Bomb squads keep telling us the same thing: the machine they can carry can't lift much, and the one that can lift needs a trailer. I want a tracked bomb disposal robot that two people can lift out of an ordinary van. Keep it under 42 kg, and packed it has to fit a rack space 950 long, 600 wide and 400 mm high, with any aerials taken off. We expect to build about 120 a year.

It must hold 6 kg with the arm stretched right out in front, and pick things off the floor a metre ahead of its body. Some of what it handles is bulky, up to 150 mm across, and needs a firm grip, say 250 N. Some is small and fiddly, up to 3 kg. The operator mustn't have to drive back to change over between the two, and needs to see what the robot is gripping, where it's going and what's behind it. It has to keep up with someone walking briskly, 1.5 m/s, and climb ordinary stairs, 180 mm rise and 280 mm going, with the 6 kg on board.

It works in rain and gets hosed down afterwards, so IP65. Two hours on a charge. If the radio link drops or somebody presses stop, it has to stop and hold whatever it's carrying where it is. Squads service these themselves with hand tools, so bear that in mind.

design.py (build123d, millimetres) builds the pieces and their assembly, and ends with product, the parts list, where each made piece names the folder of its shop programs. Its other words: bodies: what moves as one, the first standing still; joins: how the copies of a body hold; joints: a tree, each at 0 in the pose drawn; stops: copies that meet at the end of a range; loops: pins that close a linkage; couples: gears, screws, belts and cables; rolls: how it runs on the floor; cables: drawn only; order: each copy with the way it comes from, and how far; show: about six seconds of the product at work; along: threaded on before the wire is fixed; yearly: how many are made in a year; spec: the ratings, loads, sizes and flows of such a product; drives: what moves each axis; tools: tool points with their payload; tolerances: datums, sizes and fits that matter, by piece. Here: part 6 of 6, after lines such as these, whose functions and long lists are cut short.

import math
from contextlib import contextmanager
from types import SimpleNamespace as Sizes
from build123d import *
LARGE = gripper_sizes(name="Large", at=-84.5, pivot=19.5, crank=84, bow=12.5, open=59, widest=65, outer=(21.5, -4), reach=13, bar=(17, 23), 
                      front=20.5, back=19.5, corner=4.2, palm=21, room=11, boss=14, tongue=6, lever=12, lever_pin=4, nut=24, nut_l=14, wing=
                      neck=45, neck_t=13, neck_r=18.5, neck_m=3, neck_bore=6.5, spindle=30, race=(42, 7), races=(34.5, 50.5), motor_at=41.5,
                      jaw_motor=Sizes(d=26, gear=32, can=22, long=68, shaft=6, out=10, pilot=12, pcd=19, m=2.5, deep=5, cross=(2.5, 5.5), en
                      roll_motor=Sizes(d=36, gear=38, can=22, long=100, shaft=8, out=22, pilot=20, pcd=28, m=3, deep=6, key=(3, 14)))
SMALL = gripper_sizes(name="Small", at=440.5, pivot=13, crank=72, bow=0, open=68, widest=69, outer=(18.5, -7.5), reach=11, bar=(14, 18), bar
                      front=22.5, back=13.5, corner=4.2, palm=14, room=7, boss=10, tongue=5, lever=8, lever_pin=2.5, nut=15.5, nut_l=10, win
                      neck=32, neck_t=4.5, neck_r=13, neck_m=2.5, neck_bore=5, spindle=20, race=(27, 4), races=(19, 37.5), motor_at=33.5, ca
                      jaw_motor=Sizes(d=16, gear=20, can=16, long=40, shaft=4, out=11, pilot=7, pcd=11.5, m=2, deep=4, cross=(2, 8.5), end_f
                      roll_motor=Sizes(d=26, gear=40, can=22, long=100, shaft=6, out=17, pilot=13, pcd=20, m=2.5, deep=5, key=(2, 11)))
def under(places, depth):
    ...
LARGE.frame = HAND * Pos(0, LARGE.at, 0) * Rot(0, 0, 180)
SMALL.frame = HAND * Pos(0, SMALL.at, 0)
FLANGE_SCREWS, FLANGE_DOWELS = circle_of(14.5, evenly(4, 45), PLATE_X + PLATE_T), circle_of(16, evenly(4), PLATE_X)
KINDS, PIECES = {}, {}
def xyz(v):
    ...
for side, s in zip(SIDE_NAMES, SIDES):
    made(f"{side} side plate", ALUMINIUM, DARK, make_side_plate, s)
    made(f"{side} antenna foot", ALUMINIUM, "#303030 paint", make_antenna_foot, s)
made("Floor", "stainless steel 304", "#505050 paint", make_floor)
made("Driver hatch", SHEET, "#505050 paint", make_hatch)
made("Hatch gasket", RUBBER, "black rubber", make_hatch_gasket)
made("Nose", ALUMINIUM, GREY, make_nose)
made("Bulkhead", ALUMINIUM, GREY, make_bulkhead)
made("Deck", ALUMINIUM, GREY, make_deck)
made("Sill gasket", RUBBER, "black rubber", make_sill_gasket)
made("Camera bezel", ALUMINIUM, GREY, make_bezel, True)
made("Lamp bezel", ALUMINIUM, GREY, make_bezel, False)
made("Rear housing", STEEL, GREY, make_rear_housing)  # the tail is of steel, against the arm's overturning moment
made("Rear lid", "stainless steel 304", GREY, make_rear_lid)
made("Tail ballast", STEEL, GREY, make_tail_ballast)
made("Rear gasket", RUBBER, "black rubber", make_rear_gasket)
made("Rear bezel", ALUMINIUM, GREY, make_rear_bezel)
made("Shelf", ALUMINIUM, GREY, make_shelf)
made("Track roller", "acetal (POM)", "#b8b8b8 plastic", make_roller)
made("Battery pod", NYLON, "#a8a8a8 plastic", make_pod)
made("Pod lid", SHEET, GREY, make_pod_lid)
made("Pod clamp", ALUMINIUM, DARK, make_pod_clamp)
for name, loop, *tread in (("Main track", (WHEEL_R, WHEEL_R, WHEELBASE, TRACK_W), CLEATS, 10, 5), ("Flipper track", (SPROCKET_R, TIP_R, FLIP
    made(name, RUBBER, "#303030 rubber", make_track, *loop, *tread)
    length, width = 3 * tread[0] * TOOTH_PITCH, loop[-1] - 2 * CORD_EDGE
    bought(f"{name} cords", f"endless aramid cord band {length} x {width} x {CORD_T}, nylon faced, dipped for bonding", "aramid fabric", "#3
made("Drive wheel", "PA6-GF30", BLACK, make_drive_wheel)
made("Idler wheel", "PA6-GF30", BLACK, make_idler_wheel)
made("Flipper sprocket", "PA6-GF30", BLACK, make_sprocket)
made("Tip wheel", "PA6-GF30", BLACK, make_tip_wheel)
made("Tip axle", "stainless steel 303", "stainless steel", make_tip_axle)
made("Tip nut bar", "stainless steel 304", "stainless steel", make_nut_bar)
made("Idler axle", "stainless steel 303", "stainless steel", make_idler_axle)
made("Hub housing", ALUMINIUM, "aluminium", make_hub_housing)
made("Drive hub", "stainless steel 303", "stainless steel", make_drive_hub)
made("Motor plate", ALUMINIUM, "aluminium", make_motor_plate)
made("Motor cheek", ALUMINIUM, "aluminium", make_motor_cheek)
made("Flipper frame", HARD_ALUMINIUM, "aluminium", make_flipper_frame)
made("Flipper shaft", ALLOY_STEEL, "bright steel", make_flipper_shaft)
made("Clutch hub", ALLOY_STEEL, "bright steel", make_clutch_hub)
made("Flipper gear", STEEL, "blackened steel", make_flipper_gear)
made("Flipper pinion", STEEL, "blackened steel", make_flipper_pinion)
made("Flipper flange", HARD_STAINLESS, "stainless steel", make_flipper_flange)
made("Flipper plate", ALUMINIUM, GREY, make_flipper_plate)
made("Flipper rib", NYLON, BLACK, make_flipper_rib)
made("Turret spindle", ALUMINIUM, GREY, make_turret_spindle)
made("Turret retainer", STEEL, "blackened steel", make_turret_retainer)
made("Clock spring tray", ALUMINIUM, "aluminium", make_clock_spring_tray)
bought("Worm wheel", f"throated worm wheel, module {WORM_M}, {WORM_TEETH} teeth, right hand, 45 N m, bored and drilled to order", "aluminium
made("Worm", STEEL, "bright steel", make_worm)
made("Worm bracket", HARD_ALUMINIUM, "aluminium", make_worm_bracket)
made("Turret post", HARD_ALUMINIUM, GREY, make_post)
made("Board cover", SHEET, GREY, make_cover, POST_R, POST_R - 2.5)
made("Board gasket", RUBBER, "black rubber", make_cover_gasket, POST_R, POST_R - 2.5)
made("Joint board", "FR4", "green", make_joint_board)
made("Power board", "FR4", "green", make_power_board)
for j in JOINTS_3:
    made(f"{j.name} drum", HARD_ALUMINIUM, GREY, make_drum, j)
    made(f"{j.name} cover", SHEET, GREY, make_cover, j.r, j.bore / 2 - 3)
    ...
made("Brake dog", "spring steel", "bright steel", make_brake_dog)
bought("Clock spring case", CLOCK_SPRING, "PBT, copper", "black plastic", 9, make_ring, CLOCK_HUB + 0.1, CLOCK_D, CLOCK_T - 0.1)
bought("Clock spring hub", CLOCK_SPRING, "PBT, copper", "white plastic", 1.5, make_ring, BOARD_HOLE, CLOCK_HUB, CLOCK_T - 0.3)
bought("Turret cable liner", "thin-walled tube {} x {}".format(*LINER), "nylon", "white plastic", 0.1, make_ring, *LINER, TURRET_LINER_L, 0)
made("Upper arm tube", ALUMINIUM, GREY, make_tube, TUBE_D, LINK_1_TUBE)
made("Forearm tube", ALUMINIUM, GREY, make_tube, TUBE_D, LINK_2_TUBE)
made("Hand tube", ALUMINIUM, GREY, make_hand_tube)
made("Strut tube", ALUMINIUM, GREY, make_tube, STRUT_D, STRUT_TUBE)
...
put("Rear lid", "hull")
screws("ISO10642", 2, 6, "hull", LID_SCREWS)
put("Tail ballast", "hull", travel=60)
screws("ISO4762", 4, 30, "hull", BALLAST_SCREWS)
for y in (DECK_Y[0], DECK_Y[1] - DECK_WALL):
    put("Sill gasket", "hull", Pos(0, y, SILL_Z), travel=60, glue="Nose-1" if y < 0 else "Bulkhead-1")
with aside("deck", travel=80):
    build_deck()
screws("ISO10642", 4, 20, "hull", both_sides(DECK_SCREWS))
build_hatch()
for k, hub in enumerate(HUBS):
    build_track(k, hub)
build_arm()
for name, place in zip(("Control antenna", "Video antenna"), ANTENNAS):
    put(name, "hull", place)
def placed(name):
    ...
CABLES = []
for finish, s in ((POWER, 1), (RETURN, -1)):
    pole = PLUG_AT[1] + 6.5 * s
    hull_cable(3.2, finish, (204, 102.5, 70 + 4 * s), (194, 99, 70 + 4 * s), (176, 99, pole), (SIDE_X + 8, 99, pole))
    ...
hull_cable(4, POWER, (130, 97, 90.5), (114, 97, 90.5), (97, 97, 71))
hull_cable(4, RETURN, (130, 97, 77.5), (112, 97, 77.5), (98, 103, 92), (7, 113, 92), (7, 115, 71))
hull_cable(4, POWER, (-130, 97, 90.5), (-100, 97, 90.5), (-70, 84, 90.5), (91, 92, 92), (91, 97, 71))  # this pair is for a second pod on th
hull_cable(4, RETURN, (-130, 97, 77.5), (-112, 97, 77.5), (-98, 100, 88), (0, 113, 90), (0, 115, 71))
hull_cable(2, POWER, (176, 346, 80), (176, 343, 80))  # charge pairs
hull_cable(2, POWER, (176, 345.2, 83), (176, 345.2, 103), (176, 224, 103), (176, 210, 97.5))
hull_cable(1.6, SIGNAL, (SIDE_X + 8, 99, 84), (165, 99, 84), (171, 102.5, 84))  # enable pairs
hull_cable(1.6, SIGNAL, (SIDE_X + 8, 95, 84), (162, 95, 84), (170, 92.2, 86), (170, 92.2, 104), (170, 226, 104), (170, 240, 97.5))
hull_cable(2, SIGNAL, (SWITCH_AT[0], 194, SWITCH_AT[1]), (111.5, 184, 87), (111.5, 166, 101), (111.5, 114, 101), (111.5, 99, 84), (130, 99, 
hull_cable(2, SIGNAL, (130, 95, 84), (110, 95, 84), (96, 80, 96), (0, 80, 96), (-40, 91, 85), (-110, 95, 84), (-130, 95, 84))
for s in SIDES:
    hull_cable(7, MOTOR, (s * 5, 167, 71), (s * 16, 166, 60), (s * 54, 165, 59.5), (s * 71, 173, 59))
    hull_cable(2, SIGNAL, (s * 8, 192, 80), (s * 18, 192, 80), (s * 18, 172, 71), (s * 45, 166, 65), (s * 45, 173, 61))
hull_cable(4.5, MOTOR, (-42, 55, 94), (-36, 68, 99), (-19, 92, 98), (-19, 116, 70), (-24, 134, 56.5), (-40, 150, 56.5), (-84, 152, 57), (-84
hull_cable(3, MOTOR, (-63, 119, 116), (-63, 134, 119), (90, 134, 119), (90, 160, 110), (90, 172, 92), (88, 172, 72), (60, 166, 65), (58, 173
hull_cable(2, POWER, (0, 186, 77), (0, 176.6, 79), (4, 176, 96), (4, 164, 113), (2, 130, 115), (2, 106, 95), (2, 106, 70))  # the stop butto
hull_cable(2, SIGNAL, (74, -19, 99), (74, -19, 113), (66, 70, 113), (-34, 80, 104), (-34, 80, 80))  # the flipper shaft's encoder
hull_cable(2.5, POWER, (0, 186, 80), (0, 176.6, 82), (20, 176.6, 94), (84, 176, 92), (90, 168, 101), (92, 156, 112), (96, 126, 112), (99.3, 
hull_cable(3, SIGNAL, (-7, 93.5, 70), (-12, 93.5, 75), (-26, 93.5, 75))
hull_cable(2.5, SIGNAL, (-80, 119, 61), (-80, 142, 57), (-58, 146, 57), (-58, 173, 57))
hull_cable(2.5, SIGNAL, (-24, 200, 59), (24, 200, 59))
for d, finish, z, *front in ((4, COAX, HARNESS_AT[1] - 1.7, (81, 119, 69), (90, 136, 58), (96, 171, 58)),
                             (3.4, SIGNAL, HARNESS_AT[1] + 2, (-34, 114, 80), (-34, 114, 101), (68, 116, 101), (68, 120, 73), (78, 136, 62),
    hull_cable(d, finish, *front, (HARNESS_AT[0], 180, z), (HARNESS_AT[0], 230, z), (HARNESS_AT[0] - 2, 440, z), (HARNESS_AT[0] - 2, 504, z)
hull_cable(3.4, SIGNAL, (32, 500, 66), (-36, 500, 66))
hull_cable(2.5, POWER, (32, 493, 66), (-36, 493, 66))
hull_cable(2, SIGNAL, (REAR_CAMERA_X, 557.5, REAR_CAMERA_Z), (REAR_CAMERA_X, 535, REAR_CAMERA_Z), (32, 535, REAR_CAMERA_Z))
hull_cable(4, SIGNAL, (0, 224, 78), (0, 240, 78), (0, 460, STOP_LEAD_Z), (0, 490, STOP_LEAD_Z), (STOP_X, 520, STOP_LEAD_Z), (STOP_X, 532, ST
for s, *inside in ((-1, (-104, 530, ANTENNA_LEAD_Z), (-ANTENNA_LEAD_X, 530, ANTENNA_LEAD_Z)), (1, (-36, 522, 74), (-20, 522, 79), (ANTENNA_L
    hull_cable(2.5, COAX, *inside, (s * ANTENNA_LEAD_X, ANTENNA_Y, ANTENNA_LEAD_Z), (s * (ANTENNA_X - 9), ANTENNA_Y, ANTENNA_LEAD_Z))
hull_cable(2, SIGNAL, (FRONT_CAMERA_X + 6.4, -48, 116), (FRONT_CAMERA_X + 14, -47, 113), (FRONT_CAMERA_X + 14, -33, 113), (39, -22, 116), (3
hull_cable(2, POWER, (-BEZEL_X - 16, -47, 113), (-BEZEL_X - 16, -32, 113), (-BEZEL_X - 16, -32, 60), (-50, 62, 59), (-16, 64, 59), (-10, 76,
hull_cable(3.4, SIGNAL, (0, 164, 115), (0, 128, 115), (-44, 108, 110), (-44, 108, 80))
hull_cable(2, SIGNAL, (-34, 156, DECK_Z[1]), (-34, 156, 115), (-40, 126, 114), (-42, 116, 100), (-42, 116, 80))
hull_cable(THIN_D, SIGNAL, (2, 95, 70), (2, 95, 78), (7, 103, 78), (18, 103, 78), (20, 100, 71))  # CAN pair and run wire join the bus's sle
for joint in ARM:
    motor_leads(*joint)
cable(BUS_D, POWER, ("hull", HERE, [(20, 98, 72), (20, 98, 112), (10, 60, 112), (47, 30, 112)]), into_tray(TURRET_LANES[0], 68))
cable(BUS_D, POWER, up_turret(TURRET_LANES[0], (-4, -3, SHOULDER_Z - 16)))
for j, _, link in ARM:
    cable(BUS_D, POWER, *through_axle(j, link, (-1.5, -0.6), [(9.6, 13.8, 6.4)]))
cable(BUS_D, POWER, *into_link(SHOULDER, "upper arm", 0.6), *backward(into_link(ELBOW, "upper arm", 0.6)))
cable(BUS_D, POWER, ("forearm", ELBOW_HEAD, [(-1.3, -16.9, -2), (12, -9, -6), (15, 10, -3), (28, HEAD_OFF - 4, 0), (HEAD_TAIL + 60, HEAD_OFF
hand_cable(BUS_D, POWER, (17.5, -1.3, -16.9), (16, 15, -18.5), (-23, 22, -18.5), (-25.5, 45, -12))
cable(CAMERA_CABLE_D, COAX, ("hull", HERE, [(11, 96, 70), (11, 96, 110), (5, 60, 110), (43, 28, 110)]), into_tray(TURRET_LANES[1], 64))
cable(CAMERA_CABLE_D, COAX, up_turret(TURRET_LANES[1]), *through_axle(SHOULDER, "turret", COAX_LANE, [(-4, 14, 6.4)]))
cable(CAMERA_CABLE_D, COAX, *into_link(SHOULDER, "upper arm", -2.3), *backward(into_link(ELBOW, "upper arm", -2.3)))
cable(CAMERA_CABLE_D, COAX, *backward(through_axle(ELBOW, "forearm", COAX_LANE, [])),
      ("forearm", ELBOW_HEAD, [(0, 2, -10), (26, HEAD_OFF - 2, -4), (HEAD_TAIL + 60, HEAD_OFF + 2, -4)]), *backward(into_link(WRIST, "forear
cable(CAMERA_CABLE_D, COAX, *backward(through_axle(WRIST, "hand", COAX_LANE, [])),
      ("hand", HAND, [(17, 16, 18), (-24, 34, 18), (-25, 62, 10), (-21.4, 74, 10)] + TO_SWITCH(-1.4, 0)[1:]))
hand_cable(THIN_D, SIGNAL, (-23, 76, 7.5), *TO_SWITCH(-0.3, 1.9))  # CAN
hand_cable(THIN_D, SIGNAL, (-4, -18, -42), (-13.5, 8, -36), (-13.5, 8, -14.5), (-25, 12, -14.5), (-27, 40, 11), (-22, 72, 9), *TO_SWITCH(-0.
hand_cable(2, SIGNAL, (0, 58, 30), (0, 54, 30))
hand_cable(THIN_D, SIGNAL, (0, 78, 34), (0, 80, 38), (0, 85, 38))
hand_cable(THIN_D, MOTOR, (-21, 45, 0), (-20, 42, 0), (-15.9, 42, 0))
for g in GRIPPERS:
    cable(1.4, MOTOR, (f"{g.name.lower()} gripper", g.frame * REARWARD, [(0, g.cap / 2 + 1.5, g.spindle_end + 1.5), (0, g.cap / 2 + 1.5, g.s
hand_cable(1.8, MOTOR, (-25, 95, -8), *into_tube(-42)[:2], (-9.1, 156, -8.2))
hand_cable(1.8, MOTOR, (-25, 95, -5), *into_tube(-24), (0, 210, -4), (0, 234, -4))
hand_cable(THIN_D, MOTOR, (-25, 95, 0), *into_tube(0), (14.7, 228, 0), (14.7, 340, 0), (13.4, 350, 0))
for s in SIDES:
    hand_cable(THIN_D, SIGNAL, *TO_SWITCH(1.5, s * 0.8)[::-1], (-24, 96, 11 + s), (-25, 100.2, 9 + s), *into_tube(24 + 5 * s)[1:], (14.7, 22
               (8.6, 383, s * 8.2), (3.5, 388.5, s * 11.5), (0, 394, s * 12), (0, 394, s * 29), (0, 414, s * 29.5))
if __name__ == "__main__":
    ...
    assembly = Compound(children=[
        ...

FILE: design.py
        *placed("Clock spring hub"),  # Clock spring hub
        *placed("Turret cable liner"),  # Turret cable liner
        *placed("Upper arm tube"),  # Upper arm tube
        *placed("Forearm tube"),  # Forearm tube
        *placed("Hand tube"),  # Hand tube
        *placed("Strut tube"),  # Strut tube
        *placed("Tube flange"),  # Tube flange
        *placed("Motor sleeve"),  # Motor sleeve
        *placed("Elbow head"),  # Elbow head
        *placed("Strut head"),  # Strut head
        *placed("Strut fork"),  # Strut fork
        *placed("Strut roller"),  # Strut roller
        *placed("Wrist block"),  # Wrist block
        *placed("Block cover"),  # Block cover
        *placed("Block gasket"),  # Block gasket
        *placed("Roll motor plate"),  # Roll motor plate
        *placed("Bearing spacer"),  # Bearing spacer
        *placed("Camera box"),  # Camera box
        *placed("Window frame"),  # Window frame
        *placed("Belly camera box"),  # Belly camera box
        *placed("Roll housing"),  # Roll housing
        *placed("Eye box"),  # Eye box
        *placed("Back pad"),  # Back pad
        *placed("Large gripper body"),  # Large gripper body
        *placed("Large palm"),  # Large palm
        *placed("Large jaw nut"),  # Large jaw nut
        *placed("Large jaw screw"),  # Large jaw screw
        *placed("Large thrust ring"),  # Large thrust ring
        *placed("Large jaw lever"),  # Large jaw lever
        *placed("Large finger bar A"),  # Large finger bar A
        *placed("Large finger bar B"),  # Large finger bar B
        *placed("Large outer bar"),  # Large outer bar
        *placed("Large finger tip"),  # Large finger tip
        *placed("Large grip pad"),  # Large grip pad
        *placed("Large roll spindle"),  # Large roll spindle
        *placed("Large spindle cap"),  # Large spindle cap
        *placed("Large roll bearing outer ring"),  # Large roll bearing outer ring
        *placed("Large roll bearing inner ring"),  # Large roll bearing inner ring
        *placed("Large spindle ring"),  # Large spindle ring
        *placed("Large thrust housing washer"),  # Large thrust housing washer
        *placed("Large thrust shaft washer"),  # Large thrust shaft washer
        *placed("Large jaw O-ring"),  # Large jaw O-ring
        *placed("Large finger bush"),  # Large finger bush
        *placed("Large finger post"),  # Large finger post
        *placed("Large slip ring stator"),  # Large slip ring stator
        *placed("Large slip ring rotor"),  # Large slip ring rotor
        *placed("Small gripper body"),  # Small gripper body
        *placed("Small palm"),  # Small palm
        *placed("Small jaw nut"),  # Small jaw nut
        *placed("Small jaw screw"),  # Small jaw screw
        *placed("Small thrust ring"),  # Small thrust ring
        *placed("Small jaw lever"),  # Small jaw lever
        *placed("Small finger bar A"),  # Small finger bar A
        *placed("Small finger bar B"),  # Small finger bar B
        *placed("Small outer bar"),  # Small outer bar
        *placed("Small finger tip"),  # Small finger tip
        *placed("Small grip pad"),  # Small grip pad
        *placed("Small roll spindle"),  # Small roll spindle
        *placed("Small spindle cap"),  # Small spindle cap
        *placed("Small roll bearing outer ring"),  # Small roll bearing outer ring
        *placed("Small roll bearing inner ring"),  # Small roll bearing inner ring
        *placed("Small spindle ring"),  # Small spindle ring
        *placed("Small thrust housing washer"),  # Small thrust housing washer
        *placed("Small thrust shaft washer"),  # Small thrust shaft washer
        *placed("Small jaw O-ring"),  # Small jaw O-ring
        *placed("Small finger bush"),  # Small finger bush
        *placed("Small finger post"),  # Small finger post
        *placed("Small slip ring stator"),  # Small slip ring stator
        *placed("Small slip ring rotor"),  # Small slip ring rotor
        *placed("Track motor"),  # Track motor
        *placed("Track motor shaft"),  # Track motor shaft
        *placed("Flipper motor"),  # Flipper motor
        *placed("Flipper motor shaft"),  # Flipper motor shaft
        *placed("Turret motor"),  # Turret motor
        *placed("Turret motor shaft"),  # Turret motor shaft
        *placed("Large roll motor"),  # Large roll motor
        *placed("Large roll motor shaft"),  # Large roll motor shaft
        *placed("Small roll motor"),  # Small roll motor
        *placed("Small roll motor shaft"),  # Small roll motor shaft
        *placed("Large jaw motor"),  # Large jaw motor
        *placed("Large jaw motor shaft"),  # Large jaw motor shaft
        *placed("Small jaw motor"),  # Small jaw motor
        *placed("Small jaw motor shaft"),  # Small jaw motor shaft
        *placed("Hub bearing outer ring"),  # Hub bearing outer ring
        *placed("Hub bearing inner ring"),  # Hub bearing inner ring
        *placed("Idler bearing outer ring"),  # Idler bearing outer ring
        *placed("Idler bearing inner ring"),  # Idler bearing inner ring
        *placed("Tip bearing outer ring"),  # Tip bearing outer ring
        *placed("Tip bearing inner ring"),  # Tip bearing inner ring
        *placed("Motor bearing outer ring"),  # Motor bearing outer ring
        *placed("Motor bearing inner ring"),  # Motor bearing inner ring
        *placed("Rotor bearing outer ring"),  # Rotor bearing outer ring
        *placed("Rotor bearing inner ring"),  # Rotor bearing inner ring
        *placed("Worm bearing outer ring"),  # Worm bearing outer ring
        *placed("Worm bearing inner ring"),  # Worm bearing inner ring
        *placed("Pinion bearing outer ring"),  # Pinion bearing outer ring
        *placed("Pinion bearing inner ring"),  # Pinion bearing inner ring
        *placed("Pinion bush"),  # Pinion bush
        *placed("Worm thrust housing washer"),  # Worm thrust housing washer
        *placed("Worm thrust shaft washer"),  # Worm thrust shaft washer
        *placed("Worm bush"),  # Worm bush
        *placed("Turret bearing outer ring"),  # Turret bearing outer ring
        *placed("Turret bearing inner ring"),  # Turret bearing inner ring
        *placed("Hub seal"),  # Hub seal
        *placed("Shaft O-ring"),  # Shaft O-ring
        *placed("Turret seal"),  # Turret seal
        *placed("Hub ring"),  # Hub ring
        *placed("Idler ring"),  # Idler ring
        *placed("Tip ring"),  # Tip ring
        *placed("Hub bush"),  # Hub bush
        *placed("Frame bush"),  # Frame bush
        *placed("Chain wheel key"),  # Chain wheel key
        *placed("Wheel key"),  # Wheel key
        *placed("Gear key"),  # Gear key
        *placed("Clutch ring"),  # Clutch ring
        *placed("Flipper encoder ring"),  # Flipper encoder ring
        *placed("Flipper encoder head"),  # Flipper encoder head
        *placed("Hub chain wheel"),  # Hub chain wheel
        *placed("Motor chain wheel"),  # Motor chain wheel
        *placed("Drive chain"),  # Drive chain
        *placed("Motor spacer"),  # Motor spacer
        *placed("Power board spacer"),  # Power board spacer
        *placed("Joint board spacer"),  # Joint board spacer
        *placed("Roller screw"),  # Roller screw
        *placed("Jack nut"),  # Jack nut
        *placed("Washer M5"),  # Washer M5
        *placed("Encoder magnet"),  # Encoder magnet
        *placed("Brake coil"),  # Brake coil
        *placed("Brake pin"),  # Brake pin
        *placed("Battery"),  # Battery
        *placed("Computer"),  # Computer
        *placed("Radio"),  # Radio
        *placed("Video encoder"),  # Video encoder
        *placed("Motor driver"),  # Motor driver
        *placed("Shunt regulator"),  # Shunt regulator
        *placed("Gripper driver"),  # Gripper driver
        *placed("Video switch"),  # Video switch
        *placed("Satellite receiver"),  # Satellite receiver
        *placed("Camera"),  # Camera
        *placed("Zoom camera"),  # Zoom camera
        *placed("Camera window"),  # Camera window
        *placed("Lamp"),  # Lamp
        *placed("Antenna socket"),  # Antenna socket
        *placed("Antenna socket nut"),  # Antenna socket nut
        *placed("Video antenna"),  # Video antenna
        *placed("Control antenna"),  # Control antenna
        *placed("Stop button"),  # Stop button
        *placed("Stop button nut"),  # Stop button nut
        *placed("Stop lead socket"),  # Stop lead socket
        *placed("Stop lead socket nut"),  # Stop lead socket nut
        *placed("Power switch"),  # Power switch
        *placed("Power switch nut"),  # Power switch nut
        *placed("Tether socket"),  # Tether socket
        *placed("Tether socket nut"),  # Tether socket nut
        *placed("Charging socket"),  # Charging socket
        *placed("Charging socket nut"),  # Charging socket nut
        *placed("Harness grommet"),  # Harness grommet
        *placed("Antenna grommet"),  # Antenna grommet
        *placed("Deck grommet"),  # Deck grommet
        *placed("Block grommet"),  # Block grommet
        *placed("Eye grommet"),  # Eye grommet
        *placed("Lead grommet"),  # Lead grommet
        *placed("Post grommet"),  # Post grommet
        *placed("Turret grommet"),  # Turret grommet
        *placed("Battery socket"),  # Battery socket
        *placed("Battery plug"),  # Battery plug
        *placed("Plug mount"),  # Plug mount
        *placed("Plug strain relief"),  # Plug strain relief
        *placed("Socket cap"),  # Socket cap
        *placed("Tube plug"),  # Tube plug
        *placed("Pod insert"),  # Pod insert
        *placed("Dowel pin 4x12"),  # Dowel pin 4x12
        *placed("Button screw M4x10"),  # Button screw M4x10
        *placed("Cap screw M3x6"),  # Cap screw M3x6
        *placed("Cap screw M3x10"),  # Cap screw M3x10
        *placed("Cap screw M2.5x8"),  # Cap screw M2.5x8
        *placed("Cap screw M2.5x12"),  # Cap screw M2.5x12
        *placed("Countersunk screw M5x16"),  # Countersunk screw M5x16
        *placed("Countersunk screw M4x20"),  # Countersunk screw M4x20
        *placed("Cap screw M4x12"),  # Cap screw M4x12
        *placed("Set screw M4x6"),  # Set screw M4x6
        *placed("Countersunk screw M4x12"),  # Countersunk screw M4x12
        *placed("Cap screw M4x40"),  # Cap screw M4x40
        *placed("Countersunk screw M2x6"),  # Countersunk screw M2x6
        *placed("Cap screw M2.5x10"),  # Cap screw M2.5x10
        *placed("Countersunk screw M3x10"),  # Countersunk screw M3x10
        *placed("Countersunk screw M3x16"),  # Countersunk screw M3x16
        *placed("Dowel pin 3x8"),  # Dowel pin 3x8
        *placed("Cap screw M4x16"),  # Cap screw M4x16
        *placed("Cap screw M5x40"),  # Cap screw M5x40
        *placed("Hardened pin 2.5x10"),  # Hardened pin 2.5x10
        *placed("Dowel pin 4x32"),  # Dowel pin 4x32
        *placed("Cap screw M5x35"),  # Cap screw M5x35
        *placed("Countersunk screw M3x8"),  # Countersunk screw M3x8
        *placed("Countersunk screw M3x12"),  # Countersunk screw M3x12
        *placed("Cap screw M4x30"),  # Cap screw M4x30
        *placed("Cap screw M5x20"),  # Cap screw M5x20
        *placed("Dowel pin 6x12"),  # Dowel pin 6x12
        *placed("Countersunk screw M4x16"),  # Countersunk screw M4x16
        *placed("Screw for plastics M3x14"),  # Screw for plastics M3x14
        *placed("Button screw M6x16"),  # Button screw M6x16
        *placed("Button screw M4x45"),  # Button screw M4x45
        *placed("Cap screw M4x10"),  # Cap screw M4x10
        *placed("Cap screw M3x16"),  # Cap screw M3x16
        *placed("Cap screw M3x25"),  # Cap screw M3x25
        *placed("Cap screw M2.5x6"),  # Cap screw M2.5x6
        *placed("Hardened pin 4x20"),  # Hardened pin 4x20
        *placed("Dowel pin 5x45"),  # Dowel pin 5x45
        *placed("Dowel pin 4x24"),  # Dowel pin 4x24
        *placed("Hardened pin 2x6"),  # Hardened pin 2x6
        *placed("Set screw M3x3"),  # Set screw M3x3
        *placed("Set screw M4x12"),  # Set screw M4x12
        *placed("Countersunk screw M2x10"),  # Countersunk screw M2x10
        *placed("Countersunk screw M2.5x10"),  # Countersunk screw M2.5x10
        *placed("Cap screw M2x6"),  # Cap screw M2x6
        *placed("Hardened pin 2x8"),  # Hardened pin 2x8
        *placed("Hardened pin 2.5x12"),  # Hardened pin 2.5x12
        *placed("Dowel pin 3x26"),  # Dowel pin 3x26
        *placed("Cap screw M3x14"),  # Cap screw M3x14
        *placed("Dowel pin 4x36"),  # Dowel pin 4x36
        *placed("Dowel pin 3x24"),  # Dowel pin 3x24
        *placed("Set screw M2x2"),  # Set screw M2x2
        *placed("Cap screw M2x12"),  # Cap screw M2x12
        *placed("Dowel pin 6x40"),  # Dowel pin 6x40
        *placed("Cap screw M2.5x25"),  # Cap screw M2.5x25
    ])

product = {
    "name": "Tracked bomb disposal robot with two grippers",
    "yearly": 120,
    "pieces": PIECES,
    "bodies": BODIES,
    "joins": JOINS,
    "joints": JOINTS,
    "stops": STOPS,
    "loops": LOOPS,
    "couples": COUPLES,
    "drives": DRIVES,
    # Stretched out ahead with 6 kg and the flippers down as outriggers, 134 N m restore against 104. The controller works the load's moment out from the joints' angles,
    # their currents and the hull's tilt: it lowers the flippers first, ramps the arm over 1.5 s, and stops any move to the front or sides that would leave less than 1.25 to 1.
    "tools": [{"on": "Large gripper body-1", "at": xyz((LARGE.frame * Pos(0, 125, 0)).position), "payload_kg": 6},
              {"on": "Small gripper body-1", "at": xyz((SMALL.frame * Pos(0, 90, 0)).position), "payload_kg": 3}],
    "cables": CABLES,
    "order": BENCHES[0],
    "rolls": {"along": [0, -1, 0], "wheels": [["left track", "Drive wheel-1"], ["right track", "Drive wheel-2"]]},
    "show": [{"move": {"roll": 250, "flippers": 35}, "seconds": 1},
             {"move": {"shoulder": 70, "elbow": 55, "flippers": -30.4}, "seconds": 1},
             {"move": {"shoulder": 114, "elbow": 60, "wrist": 12}, "seconds": 1.2},
             {"move": {"large jaw screw": 2800}, "seconds": 0.7},
             {"move": {"shoulder": 95, "elbow": 115, "wrist": 15, "turret": -50, "large roll": 90}, "seconds": 1.3},
             {"move": {"turret": 20, "wrist": 150, "small roll": 90, "small jaw screw": 3200}, "seconds": 1}],
    # The flippers' four dowels are tight in both pieces, so each piece's holes are reamed in one set-up to a close position
    "tolerances": {name: {"features": [{"at": xyz(place.position), "position": 0.012} for place in under(FLANGE_DOWELS, depth)]} for name, depth in (("Flipper flange", 2), ("Flipper plate", -2))},
    "spec": {"grams": 39500, "volts": 21.6, "ip": 65, "run_hours": 2},
}
